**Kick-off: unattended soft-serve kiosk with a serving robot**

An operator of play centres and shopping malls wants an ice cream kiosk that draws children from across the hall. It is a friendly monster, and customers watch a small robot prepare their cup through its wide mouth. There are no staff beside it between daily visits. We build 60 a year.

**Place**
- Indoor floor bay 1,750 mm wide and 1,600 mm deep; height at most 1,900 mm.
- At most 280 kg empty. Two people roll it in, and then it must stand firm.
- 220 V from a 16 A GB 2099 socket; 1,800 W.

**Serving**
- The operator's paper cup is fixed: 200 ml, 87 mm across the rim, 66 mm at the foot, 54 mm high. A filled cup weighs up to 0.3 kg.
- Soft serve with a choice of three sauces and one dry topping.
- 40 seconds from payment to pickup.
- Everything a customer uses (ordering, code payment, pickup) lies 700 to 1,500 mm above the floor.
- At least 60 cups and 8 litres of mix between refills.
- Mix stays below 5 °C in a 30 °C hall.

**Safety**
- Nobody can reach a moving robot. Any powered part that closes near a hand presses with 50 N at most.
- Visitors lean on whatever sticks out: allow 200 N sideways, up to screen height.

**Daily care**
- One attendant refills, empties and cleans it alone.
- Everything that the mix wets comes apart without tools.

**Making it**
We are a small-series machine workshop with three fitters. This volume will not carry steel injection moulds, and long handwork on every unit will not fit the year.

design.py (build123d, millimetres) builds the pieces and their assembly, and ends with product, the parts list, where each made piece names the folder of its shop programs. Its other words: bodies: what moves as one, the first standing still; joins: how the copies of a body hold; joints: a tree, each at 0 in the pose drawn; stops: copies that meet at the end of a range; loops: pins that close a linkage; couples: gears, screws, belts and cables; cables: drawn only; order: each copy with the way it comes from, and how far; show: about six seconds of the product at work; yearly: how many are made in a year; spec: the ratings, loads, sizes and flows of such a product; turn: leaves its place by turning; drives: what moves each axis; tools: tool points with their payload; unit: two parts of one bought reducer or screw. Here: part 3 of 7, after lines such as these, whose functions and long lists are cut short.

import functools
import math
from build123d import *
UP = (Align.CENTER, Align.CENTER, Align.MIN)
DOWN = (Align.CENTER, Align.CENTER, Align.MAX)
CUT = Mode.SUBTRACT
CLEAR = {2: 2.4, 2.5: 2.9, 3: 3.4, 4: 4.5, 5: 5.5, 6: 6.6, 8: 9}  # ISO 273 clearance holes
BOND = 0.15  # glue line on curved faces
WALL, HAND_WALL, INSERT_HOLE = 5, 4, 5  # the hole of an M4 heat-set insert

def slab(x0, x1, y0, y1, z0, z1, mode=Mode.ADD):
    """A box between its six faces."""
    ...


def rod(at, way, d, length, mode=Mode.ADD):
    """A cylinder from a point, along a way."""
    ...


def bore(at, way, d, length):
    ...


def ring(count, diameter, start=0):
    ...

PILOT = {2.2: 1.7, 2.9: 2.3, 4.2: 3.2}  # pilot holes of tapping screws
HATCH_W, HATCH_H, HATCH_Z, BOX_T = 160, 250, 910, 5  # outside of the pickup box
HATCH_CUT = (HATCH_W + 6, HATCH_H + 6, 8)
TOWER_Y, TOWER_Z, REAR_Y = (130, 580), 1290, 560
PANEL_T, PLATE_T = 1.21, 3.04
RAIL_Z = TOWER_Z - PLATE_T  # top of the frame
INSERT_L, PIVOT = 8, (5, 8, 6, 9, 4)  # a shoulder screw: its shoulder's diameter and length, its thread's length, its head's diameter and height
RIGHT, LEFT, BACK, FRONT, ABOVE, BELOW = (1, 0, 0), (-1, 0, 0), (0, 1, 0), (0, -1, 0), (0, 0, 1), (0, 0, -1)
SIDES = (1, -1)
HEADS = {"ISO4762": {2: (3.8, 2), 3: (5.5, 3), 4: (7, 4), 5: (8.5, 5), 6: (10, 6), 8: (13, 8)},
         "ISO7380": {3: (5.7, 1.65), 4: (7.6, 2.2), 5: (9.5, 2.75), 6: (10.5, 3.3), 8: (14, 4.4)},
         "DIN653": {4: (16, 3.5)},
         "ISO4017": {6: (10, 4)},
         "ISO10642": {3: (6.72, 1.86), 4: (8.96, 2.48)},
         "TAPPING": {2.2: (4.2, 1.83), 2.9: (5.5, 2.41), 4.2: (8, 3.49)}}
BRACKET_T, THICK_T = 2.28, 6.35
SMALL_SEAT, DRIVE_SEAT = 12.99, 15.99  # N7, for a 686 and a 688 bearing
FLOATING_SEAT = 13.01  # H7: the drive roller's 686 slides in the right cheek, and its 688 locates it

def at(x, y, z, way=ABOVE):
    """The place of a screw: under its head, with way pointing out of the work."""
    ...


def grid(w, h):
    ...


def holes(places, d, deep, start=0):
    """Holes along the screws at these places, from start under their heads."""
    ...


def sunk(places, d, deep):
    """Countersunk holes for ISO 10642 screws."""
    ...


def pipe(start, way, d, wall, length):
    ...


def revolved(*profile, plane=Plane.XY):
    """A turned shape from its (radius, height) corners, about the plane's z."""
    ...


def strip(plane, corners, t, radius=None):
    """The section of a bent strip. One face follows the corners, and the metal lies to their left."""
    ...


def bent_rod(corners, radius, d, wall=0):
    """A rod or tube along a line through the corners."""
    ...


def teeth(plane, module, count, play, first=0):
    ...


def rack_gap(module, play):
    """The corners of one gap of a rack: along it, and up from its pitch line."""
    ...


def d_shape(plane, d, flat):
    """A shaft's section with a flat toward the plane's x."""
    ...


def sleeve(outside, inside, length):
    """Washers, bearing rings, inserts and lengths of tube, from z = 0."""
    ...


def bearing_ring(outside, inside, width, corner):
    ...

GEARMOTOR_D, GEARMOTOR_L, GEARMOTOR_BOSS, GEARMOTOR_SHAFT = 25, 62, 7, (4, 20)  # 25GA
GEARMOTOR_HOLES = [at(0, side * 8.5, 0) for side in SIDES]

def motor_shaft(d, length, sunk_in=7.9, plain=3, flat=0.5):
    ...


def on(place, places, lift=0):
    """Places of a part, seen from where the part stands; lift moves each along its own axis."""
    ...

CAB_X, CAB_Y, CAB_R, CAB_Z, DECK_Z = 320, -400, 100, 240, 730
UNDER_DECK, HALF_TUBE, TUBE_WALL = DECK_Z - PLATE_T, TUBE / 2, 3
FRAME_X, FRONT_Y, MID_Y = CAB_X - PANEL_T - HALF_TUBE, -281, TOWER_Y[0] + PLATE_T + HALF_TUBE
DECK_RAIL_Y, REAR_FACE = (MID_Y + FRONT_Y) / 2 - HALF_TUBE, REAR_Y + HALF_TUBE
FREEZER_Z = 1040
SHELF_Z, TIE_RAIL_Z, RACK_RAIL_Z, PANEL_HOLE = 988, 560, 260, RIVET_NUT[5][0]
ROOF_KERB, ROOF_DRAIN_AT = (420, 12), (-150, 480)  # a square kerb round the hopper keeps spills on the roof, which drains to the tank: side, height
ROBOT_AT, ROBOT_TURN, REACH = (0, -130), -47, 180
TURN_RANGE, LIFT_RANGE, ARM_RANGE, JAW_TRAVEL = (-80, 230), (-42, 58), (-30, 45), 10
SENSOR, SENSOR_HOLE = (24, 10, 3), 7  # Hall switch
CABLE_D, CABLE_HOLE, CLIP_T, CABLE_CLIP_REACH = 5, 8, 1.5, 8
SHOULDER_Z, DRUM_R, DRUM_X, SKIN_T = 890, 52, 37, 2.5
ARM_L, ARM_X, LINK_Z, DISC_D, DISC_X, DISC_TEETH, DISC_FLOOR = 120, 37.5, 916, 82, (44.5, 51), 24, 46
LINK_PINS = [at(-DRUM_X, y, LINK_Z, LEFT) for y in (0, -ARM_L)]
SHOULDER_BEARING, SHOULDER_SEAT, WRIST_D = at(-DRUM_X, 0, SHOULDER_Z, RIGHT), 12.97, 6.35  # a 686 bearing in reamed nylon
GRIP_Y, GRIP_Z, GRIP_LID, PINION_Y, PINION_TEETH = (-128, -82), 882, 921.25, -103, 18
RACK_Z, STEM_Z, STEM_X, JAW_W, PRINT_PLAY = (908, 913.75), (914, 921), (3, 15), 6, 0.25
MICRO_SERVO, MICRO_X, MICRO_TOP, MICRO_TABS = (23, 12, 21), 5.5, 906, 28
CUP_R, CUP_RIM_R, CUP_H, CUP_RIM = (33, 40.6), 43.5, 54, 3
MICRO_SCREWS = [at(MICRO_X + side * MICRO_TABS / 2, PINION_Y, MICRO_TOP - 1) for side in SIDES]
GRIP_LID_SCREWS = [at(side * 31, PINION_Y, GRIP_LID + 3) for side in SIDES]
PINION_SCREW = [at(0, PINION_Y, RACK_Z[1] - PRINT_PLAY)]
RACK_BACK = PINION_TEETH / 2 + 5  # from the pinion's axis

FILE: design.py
def make_gripper_body():
    (front, back), wide, floor, (long, thick, high) = GRIP_Y, STEM_X[1] + JAW_TRAVEL, RACK_Z[0] - 0.2, MICRO_SERVO
    with BuildPart() as body:
        slab(-DRUM_X, DRUM_X, front, back, GRIP_Z, GRIP_LID)
        fillet(body.edges().filter_by(Axis.X).group_by(Axis.Z)[0], 5)
        slab(-wide, wide, PINION_Y - RACK_BACK - PRINT_PLAY, PINION_Y + RACK_BACK + PRINT_PLAY, floor, GRIP_LID, CUT)
        for side in SIDES:
            slab(side * STEM_X[0], side * wide, front, PINION_Y, STEM_Z[0] - PRINT_PLAY, GRIP_LID, CUT)
            slab(-wide, wide, PINION_Y + side * (RACK_BACK - 2.5 - PRINT_PLAY), PINION_Y + side * (RACK_BACK + PRINT_PLAY), floor - 2, floor, CUT)
            slab(side * wide, side * (DRUM_X - SKIN_T), front + 15, back - 6, GRIP_Z, floor - 3, CUT)
        slab(MICRO_X - long / 2 - 0.2, MICRO_X + long / 2 + 0.2, PINION_Y - thick / 2 - 0.2, PINION_Y + thick / 2 + 0.2, MICRO_TOP - high - 0.3, floor, CUT)
        slab(MICRO_X - MICRO_TABS / 2 - 3, MICRO_X + MICRO_TABS / 2 + 3, PINION_Y - thick / 2 - 0.2, PINION_Y + thick / 2 + 0.2, MICRO_TOP - 3, floor, CUT)
        bore((-DRUM_X, -ARM_L, SHOULDER_Z), RIGHT, WRIST_D + PRINT_PLAY, 2 * DRUM_X)
        bore((MICRO_X, PINION_Y, SHOULDER_Z), BACK, 6, back - PINION_Y)
        holes(MICRO_SCREWS + GRIP_LID_SCREWS, PILOT[2.2], 10)
        holes(LINK_PINS[1:], 4, 6)
    return body.part


def make_gripper_lid():
    with BuildPart() as lid:
        slab(-DRUM_X, DRUM_X, *GRIP_Y, GRIP_LID, GRIP_LID + 3)
        holes(GRIP_LID_SCREWS, 2.5, 3)
    return lid.part


def make_jaw_servo():
    long, thick, high = MICRO_SERVO
    with BuildPart() as servo:
        slab(MICRO_X - long / 2, MICRO_X + long / 2, PINION_Y - thick / 2, PINION_Y + thick / 2, MICRO_TOP - high, MICRO_TOP)
        slab(MICRO_X - MICRO_TABS / 2 - 2.5, MICRO_X + MICRO_TABS / 2 + 2.5, PINION_Y - thick / 2, PINION_Y + thick / 2, MICRO_TOP - 3, MICRO_TOP - 1)
        holes(MICRO_SCREWS, 2.3, 2)
        bore((0, PINION_Y, MICRO_TOP), BELOW, 4.86, 8)
    return servo.part


def make_jaw_servo_shaft():
    with BuildPart() as shaft:
        rod((0, PINION_Y, MICRO_TOP - 7.9), ABOVE, 4.8, RACK_Z[0] + PRINT_PLAY - MICRO_TOP + 7.9)
        extrude(d_shape(Plane((0, PINION_Y, RACK_Z[0])), 4.8, 0.6), amount=4)
        holes(PINION_SCREW, 2, 7)
    return shaft.part


def make_jaw_pinion():
    place = Plane((0, PINION_Y, RACK_Z[0] + PRINT_PLAY))
    with BuildPart() as pinion:
        extrude(teeth(place, 1, PINION_TEETH, 0.3, 90), amount=RACK_Z[1] - RACK_Z[0] - 2 * PRINT_PLAY)
        extrude(d_shape(place, 4.9, 0.6), amount=4 - PRINT_PLAY, mode=CUT)
        holes(PINION_SCREW, CLEAR[2], 3)
    return pinion.part


def jaw(side):
    """The right jaw's rack runs in front of the pinion, the left one's behind it."""
    radius, pitch_y, back_y = CUP_R[1] + 0.1, PINION_Y - side * PINION_TEETH / 2, PINION_Y - side * RACK_BACK
    tip, ends = Vector(radius + JAW_W / 2 + 1.5, 0).rotate(Axis.Z, -20), (-side * (STEM_X[1] + 1), side * STEM_X[1])
    with BuildPart() as part:
        slab(*ends, back_y, pitch_y + side, *RACK_Z)
        with BuildSketch(Plane.XY.offset(RACK_Z[0])):
            for k in range(-5, 6):
                Polygon(*((k * math.pi + u, pitch_y + side * v) for u, v in rack_gap(1, 0.3)[::side]), align=None)
        extrude(amount=RACK_Z[1] - RACK_Z[0], mode=CUT)
        slab(*ends, back_y, back_y + side * 2.5, RACK_Z[0] - 2, RACK_Z[0])
        slab(side * STEM_X[0], side * STEM_X[1], back_y, back_y + side * 3.5, RACK_Z[1], STEM_Z[0])
        with BuildSketch(Plane.XY.offset(STEM_Z[0])):
            with Locations((0, -REACH)):
                Circle(radius + JAW_W)
            Polygon(*[(side * STEM_X[0], -REACH), (side * 1.5 * tip.X, 1.5 * tip.Y - REACH), (side * 1.5 * tip.X, 0), (side * STEM_X[0], 0)][::side], align=None, mode=Mode.INTERSECT)
            end = max(back_y, back_y + side * 3.5)
            with Locations((side * sum(STEM_X) / 2, (end - REACH) / 2)):
                Rectangle(STEM_X[1] - STEM_X[0], end + REACH)
            with Locations((0, -REACH)):
                Circle(radius, mode=CUT)
        extrude(amount=STEM_Z[1] - STEM_Z[0])
        rod((side * tip.X, tip.Y - REACH, RACK_Z[0] - 2), ABOVE, JAW_W + 2.6, STEM_Z[1] - RACK_Z[0] + 2)
    return part.part


def make_right_jaw():
    return jaw(1)


def make_left_jaw():
    return jaw(-1)


def cups(count, pitch=7):
    """Nested cups; the lowest hangs by its rim at z = 0."""
    rims = [p for k in range(count) for p in ((CUP_R[1], k * pitch), (CUP_RIM_R - 0.8, k * pitch), (CUP_RIM_R, k * pitch + CUP_RIM / 2), (CUP_RIM_R - 0.8, k * pitch + CUP_RIM), (CUP_R[1] - (0.6 if k == count - 1 else 0.5), k * pitch + CUP_RIM))]
    floor = (count - 1) * pitch - CUP_H + 4
    return revolved((0, 3 - CUP_H), (CUP_R[0] - 0.6, 3 - CUP_H), (CUP_R[0] - 0.6, -CUP_H), (CUP_R[0], -CUP_H), *rims, (CUP_R[0] - 0.2, floor), (0, floor))


def make_cup():
    return cups(1)


# ---------------------------------------------------------------- A5: delivery track
ROLLER_Y, ROLLER_Z, ROLLER_D, TRACK_T, RIB, TRACK_BELT_X = (-262, -490), 813, 20, 2, (1, 2.4, 6), (3, 37.6)  # rib: height, width, pitch
BED, BED_Y, CHEEK_Y, CHEEK_Z, STAND_Y = (76.2, 9.525), (-476, -276), (-520, -242), (800, 828), (-338, -282)
BED_TOP, BELT_TOP, CHEEK_X = ROLLER_Z + ROLLER_D / 2, ROLLER_Z + ROLLER_D / 2 + TRACK_T + RIB[0], BED[0] / 2 + THICK_T
STRIP, STRIP_Y, STRIP_SCREW_Y, TRAY_LIP = (36, 58, 100, 3), (-308, -452), 30, (70, -498, -531)  # strip: from x, to x, length, thickness; the lip is set 1.3 off the belts' ribs
EDGE_X = CHEEK_X - THICK_T / 2
STAND_SCREWS = [at(x, sum(STAND_Y) / 2 + y, DECK_Z + BRACKET_T) for x, y in grid(72, 36)]
BED_REAR_SCREWS = [at(side * (CHEEK_X + BRACKET_T), y, BED_TOP - BED[1] / 2, (side, 0, 0)) for side in SIDES for y in (STAND_Y[0] + 14, STAND_Y[1] - 14)]
BED_FRONT_SCREWS = [at(side * CHEEK_X, STRIP_Y[1], BED_TOP - BED[1] / 2, (side, 0, 0)) for side in SIDES]
STRIPS = [Pos(0, y, 0) * Rot(0, 0, turn) for turn in (0, 180) for y in STRIP_Y]
STRIP_HOLES = [at(EDGE_X, k * STRIP_SCREW_Y, CHEEK_Z[1] + STRIP[3]) for k in SIDES]
STRIP_SCREWS = [s * p for s in STRIPS for p in STRIP_HOLES]
TRAY_LIP_SCREWS = [at(side * EDGE_X, CHEEK_Y[0] + 8, BELT_TOP) for side in SIDES]
TRACK_MOTOR = Plane((-CHEEK_X - PLATE_T, ROLLER_Y[0], ROLLER_Z), x_dir=ABOVE, z_dir=RIGHT).location
TRACK_MOTOR_SCREWS = on(TRACK_MOTOR, GEARMOTOR_HOLES, PLATE_T)
MOTOR_PLATE_SCREWS = [at(-CHEEK_X - PLATE_T, ROLLER_Y[0] + side * 14, ROLLER_Z + side * 8, LEFT) for side in SIDES]
ROLLER_SOCKET, ROLLER_X, DRIVE_BEARING = 18, BED[0] / 2 - 0.5, (8, 16, 5)  # a 688 bearing takes the belts' pull off the motor's shaft
ROLLER_SET_SCREW = [at(-32, ROLLER_Y[0], ROLLER_Z + GEARMOTOR_SHAFT[0] / 2 - 0.5 + 8)]
TRACK_BEARINGS = [at(side * x, y, ROLLER_Z, (-side, 0, 0)) for side, x, y in ((1, CHEEK_X, ROLLER_Y[0]), (1, ROLLER_X, ROLLER_Y[1]), (-1, ROLLER_X, ROLLER_Y[1]))]
MOTOR_BEARING = at(0.6 - CHEEK_X, ROLLER_Y[0], ROLLER_Z, RIGHT)
# The idle roller turns on an axle that lies in slots. Two screws draw it forward, to stretch the 517 belts by 0.35% and to track them
TAKE_UP, AXLE_D, IDLER_BORE = 6, (6, 7.938), 11
TAKE_UP_SCREWS = [at(side * EDGE_X, CHEEK_Y[0], ROLLER_Z, FRONT) for side in SIDES]
ROLLERS = [Plane((0, y, ROLLER_Z), x_dir=ABOVE, z_dir=RIGHT).location for y in ROLLER_Y]


def track_cheek(side):
    with BuildPart() as cheek:
        slab(side * BED[0] / 2, side * CHEEK_X, *CHEEK_Y, *CHEEK_Z)
        slab(-CHEEK_X, CHEEK_X, CHEEK_Y[0], TRAY_LIP[1] + TAKE_UP / 2, BELT_TOP - PANEL_T, CHEEK_Z[1], CUT)
        fillet(cheek.edges().filter_by(Axis.X).group_by(Axis.Z)[0], 5)
        with BuildSketch(Plane.YZ):
            with Locations((ROLLER_Y[1], ROLLER_Z)):
                RectangleRounded(TAKE_UP + AXLE_D[0] + 4, AXLE_D[0] + 0.2, 1)
        extrude(amount=CHEEK_X, both=True, mode=CUT)
        holes(TAKE_UP_SCREWS, CLEAR[3], ROLLER_Y[1] - CHEEK_Y[0])
        holes(BED_REAR_SCREWS + BED_FRONT_SCREWS, CLEAR[4], 10)
        holes(STRIP_SCREWS, 3, 12)
        holes(TRAY_LIP_SCREWS, 3, 10)
        if side < 0:
            bore((-CHEEK_X, ROLLER_Y[0], ROLLER_Z), RIGHT, DRIVE_SEAT, THICK_T)
            holes(MOTOR_PLATE_SCREWS, 3, THICK_T, PLATE_T)
        else:
            bore((CHEEK_X, ROLLER_Y[0], ROLLER_Z), LEFT, FLOATING_SEAT, THICK_T)
    return cheek.part


def make_right_cheek():
    return track_cheek(1)


def make_left_cheek():
    return track_cheek(-1)


def make_track_motor_plate():
    with BuildPart() as plate:
        with BuildSketch(Plane(TRACK_MOTOR)):
            RectangleRounded(26, 38, 3)
            Circle(GEARMOTOR_BOSS / 2 + 0.15, mode=CUT)
        extrude(amount=PLATE_T)
        sunk(TRACK_MOTOR_SCREWS, 3, PLATE_T)
        holes(MOTOR_PLATE_SCREWS, CLEAR[3], PLATE_T)
    return plate.part


def make_track_bed():
    with BuildPart() as bed:
        slab(-BED[0] / 2, BED[0] / 2, *BED_Y, BED_TOP - BED[1], BED_TOP)
        holes(BED_REAR_SCREWS, 4, 13, THICK_T + BRACKET_T)
        holes(BED_FRONT_SCREWS, 4, 13, THICK_T)
    return bed.part


def make_track_stand():
    x, top = CHEEK_X + BRACKET_T, CHEEK_Z[1] - 2
    with BuildPart() as stand:
        extrude(strip(Plane.XZ.offset(-STAND_Y[1]), [(-x, top), (-x, DECK_Z), (x, DECK_Z), (x, top)], BRACKET_T), amount=STAND_Y[1] - STAND_Y[0])
        holes(STAND_SCREWS + BED_REAR_SCREWS, CLEAR[4], BRACKET_T)
    return stand.part


def make_drive_inner_ring():  # ball bearing 688
    return bearing_ring(10.6, DRIVE_BEARING[0], DRIVE_BEARING[2], 0.15)


def make_drive_outer_ring():
    return bearing_ring(DRIVE_BEARING[1], 11, DRIVE_BEARING[2], 0.15)


def roller_end():
    r, face_x, shoulder = ROLLER_D / 2, BED[0] / 2 - 0.5, CHEEK_X - 5
    return [(r, face_x), (4, face_x), (4, shoulder), (3, shoulder), (3, CHEEK_X - 0.4), (2.6, CHEEK_X), (0, CHEEK_X)]


def make_drive_roller():
    end, r, journal = MOTOR_BEARING.position.X, GEARMOTOR_SHAFT[0] / 2 + 0.01, DRIVE_BEARING[0] / 2
    motor_end = [(journal - 0.4, end), (journal, end + 0.4), (journal, end + DRIVE_BEARING[2]), (journal + 1, end + DRIVE_BEARING[2]), (journal + 1, -ROLLER_X), (ROLLER_D / 2, -ROLLER_X)]
    blank = revolved((0, end + ROLLER_SOCKET + 3.1), (r - 0.11, end + ROLLER_SOCKET + 2), (r - 0.11, end + ROLLER_SOCKET), (r, end + ROLLER_SOCKET), (r, end), *motor_end, *roller_end())
    with BuildPart() as roller:
        add(blank)
        bore((0, 0, ROLLER_SET_SCREW[0].position.X), RIGHT, 3, ROLLER_D)
    return roller.part


def make_idle_roller():
    end = [(IDLER_BORE / 2, ROLLER_X - 5), (SMALL_SEAT / 2, ROLLER_X - 5), (SMALL_SEAT / 2, ROLLER_X - 0.4), (SMALL_SEAT / 2 + 0.4, ROLLER_X), (ROLLER_D / 2, ROLLER_X)]
    return revolved(*((r, -z) for r, z in end), *end[::-1])

def make_idle_axle():
    journal, middle = (d / 2 for d in AXLE_D)
    end = [(middle, ROLLER_X - 5), (journal, ROLLER_X - 5), (journal, CHEEK_X - 0.4), (journal - 0.4, CHEEK_X), (0, CHEEK_X)]
    blank = revolved(*((r, -z) for r, z in end[::-1]), *end)
    with BuildPart() as axle:
        add(blank)
        for side in SIDES:
            bore((0, -journal, side * EDGE_X), BACK, 3, 2 * journal)
    return axle.part


def make_track_belt():
    span, middle, r = ROLLER_Y[0] - ROLLER_Y[1], sum(ROLLER_Y) / 2, ROLLER_D / 2 + TRACK_T
    with BuildPart() as belt:
        with BuildSketch(Plane.YZ):
            with Locations((middle, ROLLER_Z)):
                SlotCenterToCenter(span, 2 * r)
                with GridLocations(RIB[2], 2 * r, int(span / RIB[2]) + 1, 2):
                    Rectangle(RIB[1], 2 * RIB[0])
                SlotCenterToCenter(span, ROLLER_D, mode=CUT)
        extrude(amount=(TRACK_BELT_X[1] - TRACK_BELT_X[0]) / 2, both=True)
    return belt.part


def make_centre_strip():
    with BuildPart() as part:
        slab(0.5 - TRACK_BELT_X[0], TRACK_BELT_X[0] - 0.5, *BED_Y, BED_TOP, BED_TOP + TRACK_T)  # under the ribs, so that the cup rides on the belts
    return part.part


def make_guide_strip():
    x0, x1, length, t = STRIP
    with BuildPart() as part:
        slab(x0, x1, -length / 2, length / 2, CHEEK_Z[1], CHEEK_Z[1] + t)
        chamfer(part.edges().filter_by(Axis.Z).group_by(Axis.X)[-1], 8)
        sunk(STRIP_HOLES, 3, t)
    return part.part


def make_track_lip():
    x, back, front = TRAY_LIP
    with BuildPart() as lip:
        slab(-x, x, front, back, BELT_TOP - PANEL_T, BELT_TOP)
        chamfer(lip.edges().filter_by(Axis.Z).group_by(Axis.Y)[0], 24)
        with BuildSketch(*(Plane(p) for p in TRAY_LIP_SCREWS)):  # it follows the roller
            SlotCenterToCenter(TAKE_UP, CLEAR[3], rotation=90)
        extrude(amount=-PANEL_T, mode=CUT)
    return lip.part


# ---------------------------------------------------------------- pickup box and A6: its door
BOX_Y, BEZEL, FRAME_W, FRAME_T, FRAME_TOP = (-531, -383), (192, 290, 20), 200, 10, 1045
COLLAR_Y, HATCH_SLEEVE_T, HATCH_SEAL_T = -562, 20, 7.5  # sleeve, collar and bezel swing with the window; the box ends 6 behind them, and a hollow seal shuts the gap
DOOR_X, DOOR_T, DOOR_Z, DOOR_TRAVEL, LEG_X = 88, 4.5, (832, 1040), 200, 68
DOOR_Y = BOX_Y[1] + FRAME_T + 0.3
DOOR_MODULE, DOOR_TEETH, DOOR_PINION_Z = 2, 17, 695
DOOR_PITCH_X = LEG_X + DOOR_MODULE
DOOR_FOOT_Z, DOOR_BRACKET_Y = DOOR_PINION_Z - DOOR_TRAVEL - 20, DOOR_Y + 13
DOOR_MOTOR = Plane((DOOR_PITCH_X - DOOR_MODULE * DOOR_TEETH / 2, DOOR_BRACKET_Y + BRACKET_T, DOOR_PINION_Z), x_dir=RIGHT, z_dir=FRONT).location
WORM_BOX, WORM_HOLES = (-31, 15, 32, 22), [at(x - 7.5, y, 0) for x, y in grid(33, 18)]  # JGY-370: from x, to x, height, depth
DOOR_MOTOR_SCREWS = on(DOOR_MOTOR, WORM_HOLES, BRACKET_T)
DOOR_BRACKET_STUDS = [at(DOOR_MOTOR.position.X - 8 + side * 16, DOOR_BRACKET_Y + 17, DECK_Z, BELOW) for side in SIDES]
DOOR_STOP_SCREW = [Plane((DOOR_X - 7, DOOR_Y, UNDER_DECK - DOOR_TRAVEL - HEADS["ISO4762"][4][0] / 2), x_dir=RIGHT, z_dir=FRONT).location]
DOOR_SENSOR = Pos(SENSOR_HOLE - (LEG_X + DOOR_X) / 2, DOOR_Y + DOOR_T + 7, UNDER_DECK) * Rot(180, 0, 0)  # the robot moves only while the door is shut
DOOR_SENSOR_SCREWS, DOOR_MAGNET = [DOOR_SENSOR * Pos(SENSOR_HOLE, 0, SENSOR[2])], at(DOOR_SENSOR.position.X - SENSOR_HOLE, DOOR_Y + DOOR_T, UNDER_DECK - 6, FRONT)
OPEN_SENSOR = Plane((DOOR_STOP_SCREW[0].position.X + SENSOR_HOLE, DOOR_Y + DOOR_T + 12, UNDER_DECK), x_dir=RIGHT, z_dir=BELOW).location  # it senses the stop's nut, and ends the lift 3 short of the deck
OPEN_SENSOR_SCREWS = [OPEN_SENSOR * Pos(SENSOR_HOLE, 0, SENSOR[2])]
PINION_W, PINION_HUB, DOOR_SHAFT = 6, (19.05, 7, 13), (6, 17, 0.5)  # hub: diameter, length, its screws' circle; shaft: diameter, length, flat
PINION_SEAT = DOOR_MOTOR.position.Y - DOOR_Y - DOOR_T / 2 - PINION_W / 2
HUB_SCREWS = [at(x, y, PINION_SEAT + PINION_W) for x, y in ring(2, PINION_HUB[2], 90)]
HUB_SET_SCREW = [at(DOOR_SHAFT[0] / 2 - DOOR_SHAFT[2] + 6, 0, PINION_SEAT - PINION_HUB[1] / 2, RIGHT)]
ANGLE, ANGLE_X = (15.875, 50.8, 4.76, 26), 86  # foot, upright, wall, length
ANGLES = [Pos(side * ANGLE_X, BOX_Y[1], DECK_Z) for side in SIDES]
ANGLE_FOOT_HOLE, ANGLE_HOLES = [at(side * 6, -10, ANGLE[2]) for side in SIDES], [at(0, -ANGLE[2], z, FRONT) for z in (15, 42)]
ANGLE_FOOT_SCREWS, ANGLE_SCREWS = ([a * p for a in ANGLES for p in places] for places in (ANGLE_FOOT_HOLE, ANGLE_HOLES))
BEZEL_SCREWS = [at(x, COLLAR_Y - BOX_T, HATCH_Z + z, FRONT) for x, z in grid(BEZEL[0] - 21, BEZEL[1] - 21)]
CURTAIN, CURTAIN_Y, CURTAIN_Z = (14, 20), -394, (834, 945)
CURTAIN_SCREWS = [at(side * HATCH_W / 2, CURTAIN_Y, z, (side, 0, 0)) for side in SIDES for z in (CURTAIN_Z[0] + 16, CURTAIN_Z[1] - 16)]
CURTAIN_LEAD_Z = sum(CURTAIN_Z) / 2
SIGN, SIGN_Y = (130, 30), -480
CUP_EYE, CUP_EYE_AT = (20, 14, 8), (0, SIGN_Y + 10, HATCH_Z + HATCH_H / 2)  # behind the sign, it looks down through the roof at the served cup


def box_frame(y, w, low, top, corner, t=BOX_T):
    """A flat frame whose back lies at y, round the opening of the box."""
    with BuildSketch(Plane.XZ.offset(-y)) as frame:
        with Locations((0, (low + top) / 2)):
            RectangleRounded(w, top - low, corner)
        with Locations((0, HATCH_Z)):
            RectangleRounded(HATCH_W - 2 * BOX_T, HATCH_H - 2 * BOX_T, 2 * BOX_T, mode=CUT)
    extrude(frame.sketch, amount=t)


def make_hatch_sleeve():
    w, h, corner = HATCH_CUT
    with BuildPart() as part:
        box_frame(COLLAR_Y + BOX_T + HATCH_SLEEVE_T, w - BOND, HATCH_Z - (h - BOND) / 2, HATCH_Z + (h - BOND) / 2, corner, HATCH_SLEEVE_T)
    return part.part


def make_hatch_seal():  # its hollow section is drawn full
    with BuildPart() as seal:
        box_frame(COLLAR_Y + BOX_T + HATCH_SLEEVE_T + HATCH_SEAL_T, HATCH_W + 4, HATCH_Z - HATCH_H / 2 - 2, HATCH_Z + HATCH_H / 2 + 2, HATCH_CUT[2], HATCH_SEAL_T)
    return seal.part


def make_door_frame():
    with BuildPart() as frame:
        box_frame(BOX_Y[1] + FRAME_T, FRAME_W, DECK_Z, FRAME_TOP, 3, FRAME_T)
        holes(ANGLE_SCREWS, 4, 15)
    return frame.part


def make_box_collar():
    with BuildPart() as collar:
        box_frame(COLLAR_Y + BOX_T, BEZEL[0], HATCH_Z - BEZEL[1] / 2, HATCH_Z + BEZEL[1] / 2, BEZEL[2])
        holes(BEZEL_SCREWS, CLEAR[4], 12)
    return collar.part


def make_bezel():
    with BuildPart() as bezel:
        box_frame(COLLAR_Y, BEZEL[0], HATCH_Z - BEZEL[1] / 2, HATCH_Z + BEZEL[1] / 2, BEZEL[2])
        holes(BEZEL_SCREWS, CLEAR[4], BOX_T)
    return bezel.part


def make_box_side():
    with BuildPart() as side:
        slab(HATCH_W / 2 - BOX_T, HATCH_W / 2, *BOX_Y, HATCH_Z - HATCH_H / 2, HATCH_Z + HATCH_H / 2)
        holes(CURTAIN_SCREWS[:2], CLEAR[3], BOX_T)
        bore((HATCH_W / 2, CURTAIN_Y, CURTAIN_LEAD_Z), LEFT, 6, BOX_T)
    return side.part


def make_box_floor():
    with BuildPart() as floor:
        slab(BOX_T - HATCH_W / 2, HATCH_W / 2 - BOX_T, *BOX_Y, 0, BOX_T)
    return floor.part


def make_sign():
    w, h = SIGN
    with BuildPart() as sign:
        with BuildSketch(Plane.XZ.offset(-SIGN_Y)):
            with Locations((HATCH_W / 2 - 5, HATCH_Z + HATCH_H / 2)):
                Polygon((0, 0), (0, h), (6 - w, h), (18 - w, h + 14), (6 - w, h + 20), (-28 - w, 10), (-22 - w, 2), (-4 - w, 10), (-w, 0), align=None)
        extrude(amount=3)
    return sign.part


def make_cup_eye():
    with BuildPart() as eye:
        Box(*CUP_EYE, align=UP)
    return eye.part


def door_guide_section():
    """Seen from above, for the right guide."""
    y, over = BOX_Y[1] + FRAME_T, DOOR_Y + DOOR_T + 0.3
    return [(DOOR_X + 0.3, y), (FRAME_W / 2, y), (FRAME_W / 2, over + 4), (DOOR_X - 8, over + 4), (DOOR_X - 8, over), (DOOR_X + 0.3, over)]


def make_door_guide():
    with BuildPart() as guide:
        with BuildSketch():
            Polygon(*door_guide_section(), align=None)
        extrude(amount=(FRAME_TOP - DECK_Z) / 2, both=True)
    return guide.part


def make_door():
    step = math.pi * DOOR_MODULE
    with BuildPart() as door:
        with BuildSketch(Plane.XZ.offset(-DOOR_Y)):
            half = [(LEG_X - 6, DOOR_Z[0]), (LEG_X - 6, DECK_Z), (LEG_X, DECK_Z), (LEG_X, DOOR_FOOT_Z), (DOOR_X, DOOR_FOOT_Z), (DOOR_X, DOOR_Z[1])]
            Polygon(*half, *((-x, z) for x, z in half[::-1]), align=None)
            for k in range(-2, int(DOOR_TRAVEL / step) + 3):  # the rack
                Polygon(*((DOOR_PITCH_X - v, DOOR_PINION_Z - k * step + u) for u, v in rack_gap(DOOR_MODULE, 0.4)), align=None, mode=CUT)
        extrude(amount=-DOOR_T)
        holes(DOOR_STOP_SCREW, CLEAR[4], DOOR_T)
        holes([DOOR_MAGNET], 6.1, DOOR_T, -DOOR_T)
    return door.part


def make_door_pinion():
    face_plane = Plane(DOOR_MOTOR).offset(PINION_SEAT)
    with BuildPart() as pinion:
        extrude(teeth(face_plane, DOOR_MODULE, DOOR_TEETH, 0.4), amount=PINION_W)
        bore(face_plane.origin, FRONT, DOOR_SHAFT[0] + 0.1, PINION_W)
        holes(on(DOOR_MOTOR, HUB_SCREWS), CLEAR[3], PINION_W)
    return pinion.part


def make_pinion_hub():
    d, length, _ = PINION_HUB
    with BuildPart() as hub:
        pipe((0, 0, PINION_SEAT), BELOW, d, (d - DOOR_SHAFT[0]) / 2, length)
        holes(HUB_SCREWS, 3, length, PINION_W)
        bore((0, 0, HUB_SET_SCREW[0].position.Z), RIGHT, 4, d)
    return hub.part


def make_door_motor():
    x0, x1, h, deep = WORM_BOX
    with BuildPart() as motor:
        slab(x0, x1, -h / 2, h / 2, -deep, 0)
        rod((x0, 0, -deep / 2 - 2), LEFT, 24.4, 46)
        bore((0, 0, 0), BELOW, 6.06, 16)
        holes(WORM_HOLES, 3, 6)
    return motor.part


def make_door_motor_shaft():
    return motor_shaft(*DOOR_SHAFT[:2], 15.9, flat=DOOR_SHAFT[2])


def make_door_bracket():
    x, y = DOOR_MOTOR.position.X - 8, DOOR_BRACKET_Y
    with BuildPart() as bracket:
        extrude(strip(Plane.YZ.offset(x), [(y + 26, UNDER_DECK), (y, UNDER_DECK), (y, DOOR_PINION_Z - 17)], BRACKET_T), amount=24, both=True)
        holes([DOOR_MOTOR * Pos(0, 0, BRACKET_T)], 8, BRACKET_T)
        holes(DOOR_MOTOR_SCREWS, CLEAR[3], BRACKET_T)
        holes(DOOR_BRACKET_STUDS, CLEAR[4], 8, -8)
    return bracket.part


def make_box_angle():
    foot, upright, wall, length = ANGLE
    with BuildPart() as angle:
        slab(-length / 2, length / 2, -foot, 0, 0, wall)
        slab(-length / 2, length / 2, -wall, 0, 0, upright)
        holes(ANGLE_FOOT_HOLE + ANGLE_HOLES, CLEAR[4], wall)
    return angle.part


CURTAIN_HOLES = [at(0, 0, p.position.Z, RIGHT) for p in CURTAIN_SCREWS[:2]]


def make_light_curtain():
    with BuildPart() as post:
        slab(-CURTAIN[0], 0, -CURTAIN[1] / 2, CURTAIN[1] / 2, *CURTAIN_Z)
        fillet(post.edges().filter_by(Axis.Z), 2)
        slab(-CURTAIN[0], 1 - CURTAIN[0], -3, 3, CURTAIN_Z[0] + 8, CURTAIN_Z[1] - 14, CUT)
        holes(CURTAIN_HOLES, 3, 6)
    return post.part


# ---------------------------------------------------------------- A7: cup droppers, each about its stack, with its post toward +x
DROPPER_TURNS, DROPPER_D, DROPPER_Z, DROPPER_BORE, LEDGE_Z = (ROBOT_TURN, -125), 130, (956, 992), 90, 985
DROPPERS = [Pos(*ROBOT_AT) * Rot(0, 0, turn - 90) * Pos(REACH, 0, 0) for turn in DROPPER_TURNS]
POST_X, CAM_RING = 118, (110, 962, 978)
COLLAR, STACK_TUBE, STACK = (101.6, 3, 25), (95.25, 2.5, 240), 35
DROPPER_TOP = DROPPER_Z[1] + PLATE_T
POST_FOOT_HOLES = [at(POST_X, side * 10, UNDER_DECK, BELOW) for side in SIDES]
POST_TOP_HOLES = [at(POST_X, side * 10, DROPPER_TOP) for side in SIDES]
DROPPER_HOLES = [at(x, y, DROPPER_TOP) for x, y in ring(3, DROPPER_D - 12, 60)]
POST_FOOT_SCREWS, POST_TOP_SCREWS, DROPPER_SCREWS = ([d * p for d in DROPPERS for p in places] for places in (POST_FOOT_HOLES, POST_TOP_HOLES, DROPPER_HOLES))


def post_section():
    """20 x 40 T-slot extrusion, slot 6."""
    slot = [(-3, 0), (-3, 1.8), (-5.5, 1.8), (-5.5, 3), (-2.6, 6), (2.6, 6), (5.5, 3), (5.5, 1.8), (3, 1.8), (3, 0)]
    half = [*((10 - v, y + u) for y in (-10, 10) for u, v in slot), (10, 20), *((-u, 20 - v) for u, v in slot), (-10, 20)]
    return half + [(-x, -y) for x, y in half]


POST_CORE = [(x * side, y * side) for side in SIDES for x, y in ((8, -2.7), (8, 2.7), (6, 2.7), (2.7, 6), (-2.7, 6), (-6, 2.7))]


def make_dropper_post():
    with BuildPart() as post:
        with BuildSketch(Plane.XY.offset(DECK_Z)):
            with Locations((POST_X, 0)):
                Polygon(*post_section(), align=None)
                Polygon(*POST_CORE, align=None, mode=CUT)
        extrude(amount=DROPPER_Z[1] - DECK_Z)
        holes(POST_TOP_HOLES, 4.2, DROPPER_TOP - DECK_Z)
        holes(POST_TOP_HOLES + POST_FOOT_HOLES, 5, 13, PLATE_T)
    return post.part


def make_dropper_plate():
    with BuildPart() as plate:
        with BuildSketch(Plane.XY.offset(DROPPER_Z[1])):
            Circle(DROPPER_D / 2 + 2)
            Polygon((30, -56), (POST_X + 11, -22), (POST_X + 11, 22), (30, 56), align=None)
            Circle(DROPPER_BORE / 2, mode=CUT)
        extrude(amount=PLATE_T)
        holes(POST_TOP_HOLES, CLEAR[5], PLATE_T)
        holes(DROPPER_HOLES, CLEAR[4], PLATE_T)
    return plate.part


def make_dropper():
    (low, top), r, inside, (cam_d, cam_low, cam_top) = DROPPER_Z, DROPPER_D / 2, DROPPER_BORE / 2, CAM_RING
    blank = revolved((inside, low), (r - 6, low), (r, low + 8), (r, top), (inside, top), (inside, LEDGE_Z), (CUP_R[1] + 0.3, LEDGE_Z), (CUP_R[1] + 0.3, LEDGE_Z - 3), (inside, LEDGE_Z - 3),
                     (inside, cam_top), (cam_d / 2, cam_top), (cam_d / 2, cam_low), (inside, cam_low))
    with BuildPart() as dropper:
        add(blank)
        slab(r - 6, POST_X - 14, -20, 20, low + 8, top)
        rod((POST_X - 32, 0, low - 6), ABOVE, 32, 16)
        holes(DROPPER_HOLES, 4, 12)
    return dropper.part


def make_dropper_cam():
    d, low, top = CAM_RING
    with BuildPart() as cam:
        pipe((0, 0, low + 0.1), ABOVE, d - 0.2, (d - DROPPER_BORE) / 2 - 0.2, top - low - 0.2)
    return cam.part


def make_stack_collar():
    return sleeve(COLLAR[0], COLLAR[0] - 2 * COLLAR[1], COLLAR[2])


def make_stack_tube():
    return sleeve(STACK_TUBE[0], STACK_TUBE[0] - 2 * STACK_TUBE[1], STACK_TUBE[2])


def make_cup_stack():
    return cups(STACK)


# ---------------------------------------------------------------- sauce tubes, catch tray, pumps and bottles
SAUCE_D, SAUCE_WALL, SAUCE_BEND, FITTING_D = 7.938, 1, 18, 12
BARB, HOSE_D, DRAIN_HOSE_D = (8, 20), 11.2, 19  # hose 6.4 x 11.2 is stretched over barbs of this diameter and length
SAUCE_PATH = [(0, 0, DECK_Z - 8), (0, 0, 1027), (-126, 0, 1027), (-126, 0, 993)]
SAUCES = [Pos(266, y, 0) * Rot(0, 0, turn) for y, turn in ((-301, -18), (-261, -6), (-221, 6))]
SAUCE_FITTINGS = [s * Pos(0, 0, DECK_Z) for s in SAUCES]
TRAY_AT, TRAY, DRAIN_AT, DRAIN_D = (178, -225), (148, 300, 56), (176, -200), 57.15
SPIGOT, DRAIN_BOWL = (1.5, 20), (68, 1.5, 45, 16, 25)  # the tray's spigot: wall, length; the bowl: diameter, wall, depth, its tail's diameter and length
DISH_AT, DISH = (0, ROBOT_AT[1] + REACH), (110, 10, 24)  # under the nozzle: diameter, height, bore
DRAINS, DRAIN_TAIL = [Pos(*DRAIN_AT), Pos(*DISH_AT) * Rot(0, 0, 90), Pos(*ROOF_DRAIN_AT, RAIL_Z - UNDER_DECK) * Rot(0, 0, 90)], (0, DRAIN_BOWL[0] / 2 + DRAIN_BOWL[4], UNDER_DECK - DRAIN_BOWL[2] + DRAIN_BOWL[3] / 2 + 1)
# Pumps, bottles and tank stand behind the frame. Each vessel lifts over the rack's lip and comes straight out of the service opening
PUMP_Y, PUMP_Z, PUMP_X = REAR_FACE + THICK_T, 450, (110, 175, 240)
RACK, RACK_Y, RACK_TOP = (556, 30), (REAR_Y - 14, 736), RACK_RAIL_Z + HALF_TUBE + PLATE_T  # width, height of its lip
PUMPS = [Plane((x, PUMP_Y, PUMP_Z), x_dir=RIGHT, z_dir=BACK).location for x in PUMP_X]
PUMP_HOLES = [at(side * 24, 0, 3) for side in SIDES]
PUMP_SCREWS = [q * p for q in PUMPS for p in PUMP_HOLES]
CORD_D, CLIP_REACH = 9, 12  # a clamp on the pump plate takes the pull of the mains cord
CORD_CLAMP = Pos(FRAME_X, PUMP_Y + CLIP_T + CORD_D / 2, PUMP_Z)
CORD_CLAMP_SCREW = [at(FRAME_X - CLIP_REACH, PUMP_Y + CLIP_T, PUMP_Z, BACK)]
BOTTLES, BOTTLE, TANK_AT, TANK = [Pos(x, 676, RACK_TOP) for x in (5, 113, 221)], (105, 230), (-160, 667), (190, 125, 250)
TANK_NECK, TANK_HANDLE = (-45, 60), (-5, 79, 34)  # neck: its x, diameter; handle: from x, to x, height


def make_sauce_tube():
    return bent_rod(SAUCE_PATH, SAUCE_BEND, SAUCE_D, SAUCE_WALL)


def barb(top):
    """The outline of a hose barb that hangs from top."""
    r, length = BARB[0] / 2, BARB[1]
    return [(r - 1.25, top), (r - 1.25, top - length), *(p for k in (0, 1, 2) for p in ((r - 0.6, top - length + 5 * k), (r, top - length + 5 * k + 5))), (r, top)]


@functools.cache
def ear_clip(d):
    with BuildPart() as clip:
        pipe((0, 0, 0), ABOVE, d + 1, 0.5, 5)
        slab(d / 2 + 0.2, d / 2 + 2.5, -1.5, 1.5, 0, 5)
    return clip.part


def make_tube_fitting():
    tail = revolved(*barb(-10))
    with BuildPart() as fitting:
        with BuildSketch():
            RegularPolygon(7, 6, major_radius=False)
        extrude(amount=5)
        Cylinder(FITTING_D / 2, 10, align=DOWN)
        add(tail)
        bore((0, 0, SAUCE_PATH[0][2] - DECK_Z), ABOVE, SAUCE_D, 15)
        bore((0, 0, 0), BELOW, BARB[0] - 2.5, 10)
    return fitting.part


def trough(w, d, h, radius):
    """Floor and two sides of a vessel. Its ends are welded on all round."""
    with BuildPart() as part:
        extrude(strip(Plane.XZ, [(-w / 2, h), (-w / 2, 0), (w / 2, 0), (w / 2, h)], PANEL_T, radius), amount=d / 2 - PANEL_T, both=True)
    return part.part


def trough_end(w, h, radius):
    with BuildPart() as end:
        slab(-w / 2, w / 2, -PANEL_T / 2, PANEL_T / 2, 0, h)
        fillet(end.edges().filter_by(Axis.Y).group_by(Axis.Z)[0], radius + PANEL_T)
    return end.part


def make_tray_end():
    return trough_end(TRAY[0], TRAY[2], PANEL_T)


def make_drip_dish():
    (d, high, hole), spigot = DISH, DRAIN_D / 2 + 1
    return revolved((hole / 2, -8), (spigot - 1, -8), (spigot, -7), (spigot, 0), (d / 2, 0), (d / 2, high), (d / 2 - 3, high), (d / 2 - 6, high - 5), (hole / 2, -1))


def make_catch_tray():
    blank = trough(*TRAY, PANEL_T)
    with BuildPart() as tray:
        add(blank)
        bore((DRAIN_AT[0] - TRAY_AT[0], DRAIN_AT[1] - TRAY_AT[1], 0), ABOVE, DRAIN_D + 0.2, PANEL_T)
    return tray.part


def make_tray_spigot():
    return sleeve(DRAIN_D, DRAIN_D - 2 * SPIGOT[0], SPIGOT[1])


def make_drain_bowl():
    d, wall, deep, tail, length = DRAIN_BOWL
    with BuildPart() as bowl:
        rod((0, 0, UNDER_DECK), BELOW, d, deep)
        rod(DRAIN_TAIL, FRONT, tail, length + 5)
        bore((0, 0, UNDER_DECK), BELOW, d - 2 * wall, deep - wall)
        bore(DRAIN_TAIL, FRONT, tail - 2 * wall, length + 10)
    return bowl.part


def make_bottle_rack():
    (w, lip), (front, back), floor = RACK, RACK_Y, RACK_TOP - PLATE_T
    with BuildPart() as rack:
        extrude(strip(Plane.YZ, [(front, floor), (back, floor), (back, floor + lip)], PLATE_T), amount=w / 2, both=True)
    return rack.part


def make_pump_plate():
    with BuildPart() as plate:
        slab(PUMP_X[0] - 35, FRAME_X + 10, REAR_FACE, PUMP_Y, PUMP_Z - 28, PUMP_Z + 28)
        holes(PUMPS, 30, THICK_T)
        holes(PUMP_SCREWS + CORD_CLAMP_SCREW, 3, 10)
    return plate.part


def p_clip(d, reach):
    r = d / 2
    with BuildPart() as clip:
        Cylinder(r + CLIP_T, 10)
        slab(-reach - 5, 0, -r - CLIP_T, -r, -5, 5)
        Cylinder(r, 10, mode=CUT)
        bore((-reach, -r, 0), FRONT, CLEAR[3], CLIP_T)
    return clip.part


def make_pump():
    with BuildPart() as pump:
        with BuildSketch():
            SlotOverall(56, 24)
        extrude(amount=3)
        Cylinder(19, 24, align=UP)
        Cylinder(14, 42, align=DOWN)
        for side in SIDES:
            rod((side * 9, 0, 14), (0, -1, 0), 8, 28)
        holes(PUMP_HOLES, CLEAR[3], 3)
    return pump.part


def make_sauce_bottle():
    r, h = BOTTLE[0] / 2, BOTTLE[1]
    return revolved((0, 0), (r - 6, 0), (r, 6), (r, h - 50), (22, h - 18), (22, h), (6.5, h), (6.5, h - 2), (20, h - 2), (20, h - 19), (r - 1.5, h - 51), (r - 1.5, 7), (r - 7, 1.5), (0, 1.5))


def make_waste_tank():
    (w, d, h), (x, neck), (x0, x1, high) = TANK, TANK_NECK, TANK_HANDLE
    with BuildPart() as tank:
        Box(w, d, h, align=UP)
        fillet(tank.edges(), 16)
        rod((x, 0, h - 1), ABOVE, neck, 20)
        extrude(strip(Plane.XZ, [(x1, h - 1), (x1, h + high), (x0, h + high), (x0, h - 1)], 8), amount=10, both=True)
        slab(8 - w / 2, w / 2 - 8, 8 - d / 2, d / 2 - 8, 8, h - 8, CUT)
        bore((x, 0, h - 10), ABOVE, neck - 4, 30)
    return tank.part


# ---------------------------------------------------------------- A9: dry topping feeder, about the foot of its post
TOPPING, TOPPING_POST_D, FUNNEL_X = Pos(FRAME_X, DECK_RAIL_Y, 0), 19.05, -126
HOLDER_Z, SHELF_TOP, AUGER_Z, BIN_TOP = 1035, 1136, 1166, 1238
SLEEVE_D, SLEEVE_WALL, SLEEVE_Z, SLEEVE_END = 38.1, 2, (783, 1013), (42, 10)
FUNNEL, FUNNEL_T, FUNNEL_BEND, CHUTE = [(18, 0), (25, 0), (28, 14), (68, 38), (80, 40)], 0.91, 3, (76.2, 2, 60)  # the funnel's inside: radius, height
FUNNEL_HOLE, FUNNEL_SLOPE = 64, (FUNNEL[3][1] - FUNNEL[2][1]) / (FUNNEL[3][0] - FUNNEL[2][0])
FUNNEL_Z = HOLDER_Z + PLATE_T - FUNNEL[2][1] - FUNNEL_SLOPE * (FUNNEL_HOLE / 2 - FUNNEL[2][0]) + FUNNEL_T * math.hypot(1, FUNNEL_SLOPE)
AUGER_D, AUGER_CORE, AUGER_LEAD, BARREL, BIN = 20, 9, 20, (22, 27, 80), (-95, 65, 50)  # barrel: bore, outside, its right end; bin: from x, to x, half width
FEEDER_CAP_T, FEEDER_CAP_Y, CRADLE = 5, 36, (-62, 68, 27, 34)  # cradle: from x, to x, half width, height
FEEDER_BOX, FEEDER_CAN = (52, 104, 38, 34), (32, 44, 68)  # gearbox: width, height, depth, its middle under the shaft; motor: diameter, length, axis under the shaft
TOPPING_FOOT_SCREW, TOPPING_TOP_SCREW = [TOPPING * at(0, 0, UNDER_DECK, BELOW)], [at(0, 0, SHELF_TOP + BRACKET_T)]
TOPPING_STUD = [at(0, 0, HOLDER_Z + 14)]
BIN_FEET = (-45, 22)
BIN_SCREWS = [at(BIN_FEET[0], -CRADLE[2], SHELF_TOP + 15, FRONT)]  # thumb screws: bin and auger come off for washing
FEEDER_MOTOR = Plane((BARREL[2] + FEEDER_CAP_T, 0, AUGER_Z), x_dir=BACK, z_dir=LEFT).location
FEEDER_SHAFT, FEEDER_BOSS, FEEDER_HOLES, AUGER_HUB = (8, 20, 1), 12, [at(side * 19, 0, 0) for side in SIDES], (21, 16)  # shaft: diameter, length, flat
FEEDER_MOTOR_SCREWS = on(FEEDER_MOTOR, FEEDER_HOLES, FEEDER_CAP_T)
AUGER_SET_SCREW = [at(FEEDER_SHAFT[0] / 2 - FEEDER_SHAFT[2] + 6, 0, FEEDER_CAP_T + 9, RIGHT)]
FEEDER_CAP_SCREWS = [at(BARREL[2] + FEEDER_CAP_T, side * FEEDER_CAP_Y, AUGER_Z, RIGHT) for side in SIDES]


def topping_post(low, top, top_thread):
    with BuildPart() as post:
        rod((0, 0, low), ABOVE, TOPPING_POST_D, top - low)
        holes([at(0, 0, low, BELOW)], 8, 22)
        holes([at(0, 0, top)], top_thread, 22)
    return post.part


def make_lower_post():
    return topping_post(DECK_Z, HOLDER_Z, 8)


def make_upper_post():
    return topping_post(HOLDER_Z + PLATE_T, SHELF_TOP, 6)


def make_post_sleeve():
    return sleeve(SLEEVE_D, SLEEVE_D - 2 * SLEEVE_WALL, SLEEVE_Z[1] - SLEEVE_Z[0])


def make_sleeve_end():
    return sleeve(SLEEVE_END[0], TOPPING_POST_D + 0.15, SLEEVE_END[1])


def make_funnel_holder():
    with BuildPart() as holder:
        with BuildSketch(Plane.XY.offset(HOLDER_Z)):
            with Locations((FUNNEL_X / 2, 0)):
                SlotCenterToCenter(-FUNNEL_X, 26)
            with Locations((FUNNEL_X, 0)):
                Circle(CHUTE[0] / 2 + 3)
                Circle(FUNNEL_HOLE / 2, mode=CUT)
            Circle(CLEAR[8] / 2, mode=CUT)
        extrude(amount=PLATE_T)
    return holder.part


def make_funnel():
    with BuildPart() as funnel:
        revolve(strip(Plane.XZ, FUNNEL[::-1], FUNNEL_T, FUNNEL_BEND), axis=Axis.Z)
    return funnel.part


def make_chute():
    return sleeve(CHUTE[0], CHUTE[0] - 2 * CHUTE[1], CHUTE[2])


def make_cradle():
    x0, x1, y, h = CRADLE
    with BuildPart() as cradle:
        extrude(strip(Plane.YZ.offset(x0), [(-y, SHELF_TOP + h), (-y, SHELF_TOP), (y, SHELF_TOP), (y, SHELF_TOP + h)], BRACKET_T), amount=x1 - x0)
        holes(TOPPING_TOP_SCREW, CLEAR[6], BRACKET_T)
        holes(BIN_SCREWS, CLEAR[4], BRACKET_T)
    return cradle.part


def bin_shape(inset):
    (x0, x1, y), (hole, outside, end) = BIN, BARREL
    with BuildPart() as shape:
        for z, a, b, half in ((AUGER_Z, x0 + 40, x1 - 45, outside / 2 - 0.6), (BIN_TOP, x0, x1, y)):
            with BuildSketch(Plane.XY.offset(z)):
                with Locations(((a + b) / 2, 0)):
                    RectangleRounded(b - a - 2 * inset, 2 * (half - inset), 0.6 * half - inset)
        loft(ruled=True)
    return shape.part


def make_topping_bin():  # bin and auger are smoothed and sealed with a food-grade epoxy
    (hole, outside, end), walls = BARREL, (bin_shape(0), bin_shape(2.4))
    with BuildPart() as part:
        add(walls[0])
        rod((FUNNEL_X, 0, AUGER_Z), RIGHT, outside, end - FUNNEL_X)
        rod((FUNNEL_X, 0, 1085), ABOVE, outside + 5, AUGER_Z + outside / 2 + 3 - 1085)
        slab(end - 12, end, -FEEDER_CAP_Y - 6, FEEDER_CAP_Y + 6, AUGER_Z - 6, AUGER_Z + 6)
        half, floor = CRADLE[2] - BRACKET_T, SHELF_TOP + BRACKET_T
        with BuildSketch(*(Plane.YZ.offset(x) for x in BIN_FEET)):
            Polygon((3 - half, floor), (half - 3, floor), (half - 3, floor + 19), (-half, floor + 19), (-half, floor + 3), align=None)
        extrude(amount=6, both=True)
        add(walls[1], mode=CUT)
        bore((FUNNEL_X, 0, AUGER_Z), RIGHT, hole, end - FUNNEL_X)
        bore((FUNNEL_X, 0, 1085), ABOVE, outside + 1, AUGER_Z + outside / 2 + 1 - 1085)
        holes(BIN_SCREWS, INSERT_HOLE, INSERT_L + 1, BRACKET_T)
        holes(FEEDER_CAP_SCREWS, INSERT_HOLE, INSERT_L + 1, FEEDER_CAP_T)
    return part.part


def make_bin_lid():
    x0, x1, y = BIN
    with BuildPart() as lid:
        with BuildSketch(Plane.XY.offset(BIN_TOP)):
            with Locations(((x0 + x1) / 2, 0)):
                RectangleRounded(x1 - x0 + 4, 2 * y + 4, 0.6 * y + 2)
        extrude(amount=3)
    return lid.part


def make_feeder_cap():
    with BuildPart() as cap:
        with BuildSketch(Plane.YZ.offset(BARREL[2])):
            with Locations((0, AUGER_Z)):
                RectangleRounded(2 * FEEDER_CAP_Y + 16, 32, 8)
                Circle(FEEDER_BOSS / 2 + 0.15, mode=CUT)
        extrude(amount=FEEDER_CAP_T)
        sunk(FEEDER_MOTOR_SCREWS, 4, FEEDER_CAP_T)
        holes(FEEDER_CAP_SCREWS, CLEAR[4], FEEDER_CAP_T)
    return cap.part


def make_feeder_motor():
    (w, h, deep, middle), (d, length, axis) = FEEDER_BOX, FEEDER_CAN
    with BuildPart() as motor:
        with BuildSketch():
            with Locations((0, middle)):
                RectangleRounded(w, h, 3)
        extrude(amount=-deep)
        rod((0, axis, 0), ABOVE, d, length)
        Cylinder(FEEDER_BOSS / 2, 2.5, align=UP)
        bore((0, 0, -8), ABOVE, FEEDER_SHAFT[0] + 0.06, 11)
        holes(FEEDER_HOLES, 4, 7)
    return motor.part


def make_feeder_motor_shaft():
    return motor_shaft(*FEEDER_SHAFT[:2], flat=FEEDER_SHAFT[2])


def make_auger():
    start, turns = FEEDER_CAP_T + 1, 10
    with BuildSketch() as blade:
        Circle(AUGER_CORE / 2)
        with BuildLine():
            tip = CenterArc((0, 0), AUGER_D / 2, -22, 44)
            Polyline(tip @ 1, (0, 0), tip @ 0)
        make_face()
    with BuildPart() as auger:
        with Locations(*((0, 0, start + 1 + k * AUGER_LEAD) for k in range(turns))):
            add(Solid.extrude_linear_with_rotation(blade.sketch.face(), (0, 0, 0), (0, 0, AUGER_LEAD), 360))
        rod((0, 0, start), ABOVE, *AUGER_HUB)
        extrude(d_shape(Plane.XY.offset(start), FEEDER_SHAFT[0] + PRINT_PLAY, FEEDER_SHAFT[2]), amount=FEEDER_SHAFT[1] - start + 1, mode=CUT)
        holes(AUGER_SET_SCREW, 4, 7, -2)
        holes(AUGER_SET_SCREW, CLEAR[3], 7)
    return auger.part


FREEZER = Pos(0, 0, FREEZER_Z)
CYLINDER_D, CYLINDER_WALL, CYLINDER_Y, FLANGE_T, STUD_GRID = 101.6, 3, (TOWER_Y[0], 385), 7.94, (100, 114)
FLANGE_Y, HEAD_SEAL, HEAD_GROOVE = TOWER_Y[0] + PLATE_T, (105, 4), (4.763, 3.2)  # an O-ring between head and tower; its groove's width and depth
HEAD_PLATE, HEAD_Y, VALVE_Y, VALVE_W, VALVE_D, PORT_Z, PORT_D, HUB = (156, 150, 26), (90, TOWER_Y[0]), (50, 24), 56, 25, -41.5, 16, (66.6, 9)
PISTON_Z, VALVE_STROKE, SEAL_Z, SEAL = (-54, 100), 25, (-59, -28), ((10, 21), 2.5, 3.15)  # O-rings of plug and piston: bores, cord, groove's width
NOZZLE_BORE, PLUG_Z, VALVE_STEM_D = 14, -63, 18
# All that the mix wets is stripped by hand. A pull pin frees the piston's fork from the actuator, which stays on the tower; another keeps the nozzle
FORK, TONGUE, VALVE_ROD_D, PISTON_PIN_Z, PIN_GRIP = (9.525, 20), 8, 16, 89, (25, 55)  # fork: width, depth; the pins of piston and nozzle
NOZZLE_SEAL_Z, NOZZLE_PIN_Z, VALVE_MOUTH = -58.5, -68, (27, 10)  # the pin lies half in the nozzle; the bore is wider where the seal passes their holes
PISTON_PIN = Plane((PIN_GRIP[0] / 2, VALVE_Y[0], PISTON_PIN_Z), x_dir=ABOVE, z_dir=RIGHT).location
NOZZLE_PIN = Plane((-VALVE_W / 2, VALVE_Y[0] - VALVE_D / 2, NOZZLE_PIN_Z), x_dir=FRONT, z_dir=LEFT).location
HEAD_SENSOR = Plane((71, FLANGE_Y, FREEZER_Z), x_dir=ABOVE, z_dir=BACK).location  # the beater runs only while the head is on
HEAD_SENSOR_SCREWS, HEAD_MAGNET = [HEAD_SENSOR * Pos(SENSOR_HOLE, 0, SENSOR[2])], at(HEAD_SENSOR.position.X, HEAD_Y[1] - 0.3, -SENSOR_HOLE, BACK)
RING_MAGNET = (10, 3)  # countersunk for M3
NOZZLE_Z, ACTUATOR_X, ACTUATOR = -90, 20, (28, 70, 100, 6)  # actuator: width, depth, height, flange
HEAD_TOP, ACTUATOR_Z = HEAD_PLATE[1] / 2, 135
ACTUATOR_BRACKET, FLANGE_TONGUE = (70, 42, VALVE_Y[0] - 18), (80, 182)  # bracket: width, height, its front; the flange runs up behind it: width, top
STUD_L = 70
STUDS = [at(x, FLANGE_Y + FLANGE_T - STUD_L, z, FRONT) for x, z in grid(*STUD_GRID)]
HAND_NUTS = [at(x, HEAD_Y[0], z, FRONT) for x, z in grid(*STUD_GRID)]
ACTUATOR_SCREWS = [at(side * ACTUATOR_X, VALVE_Y[0], ACTUATOR_Z + ACTUATOR[3]) for side in SIDES]
COIL_D, COIL_Y, COIL_TURNS, LAGGED_D = 9.525, 152, 17, 26
COIL_ENDS, BARREL_R = (COIL_Y + 8, COIL_Y + COIL_D * COIL_TURNS), CYLINDER_D / 2 - CYLINDER_WALL
BARREL_PROBE, BARREL_PROBE_Y = (6, 20, 5), 350  # bonded under the cylinder, behind the coil
STAR = (3.175, 17.5, 4)  # three crossed slots flute the nozzle's mouth: width, length, depth
FEED_Y, FEED_D, AIR_TUBE = 358, 16, (19.05, 2.5, 168, 30)  # air tube: diameter, wall, height over the floor, its spigot's length
# The neck is coped and welded to the cylinder. The hopper's socket slides over its O-ring, so that the hopper lifts off with the roof
NECK_FOOT, SOCKET, NECK_SEAL_Z = (20, 16), (31.75, 25, 30), -4  # foot: diameter, height; socket: diameter, bore, length
HOPPER, HOPPER_Y, HOPPER_R, HOPPER_RIM = (320, 210, 188), 295, 6, 40  # it holds 10 l under the ends of stand pipe and air tube; its rim stands over the roof
HOPPER_Z = TOWER_Z + HOPPER_RIM - HOPPER[2]
FEED = Pos(0, FEED_Y, HOPPER_Z + PANEL_T)  # neck and socket end flush with the floor, so that the hopper runs empty
NECK_L = FEED.position.Z - FREEZER_Z - CYLINDER_D / 2
MIX_HOLE = (5, 2)  # in the air tube, down to the floor: diameter, height
RING, RING_Y, RING_TURN, BEATER_ROD_D, BEATER_SHAFT_D = (73.025, 3, 12), (131, 208, 285, 362), 110, 9.525, 22.225
HELIX_R, HELIX_LEAD = (RING[0] + BEATER_ROD_D) / 2, (RING_Y[1] - RING_Y[0]) * 360 / RING_TURN

BEATER_SHAFT_Y, DRIVE_Y, DRIVE_FEET = (RING_Y[-1] + RING[2] - THICK_T, 525), (465, 537), (70, 60)
OUTPUT_BORE, KEY, KEY_Y, KEY_DEPTHS = 18, (6, 40), 500, (3.5, 2.8)  # NMRV040: bore 18 H8 right through; key DIN 6885: width, length, and its depths in shaft and hub
BEATER = Plane((0, 0, FREEZER_Z), x_dir=RIGHT, z_dir=BACK).location
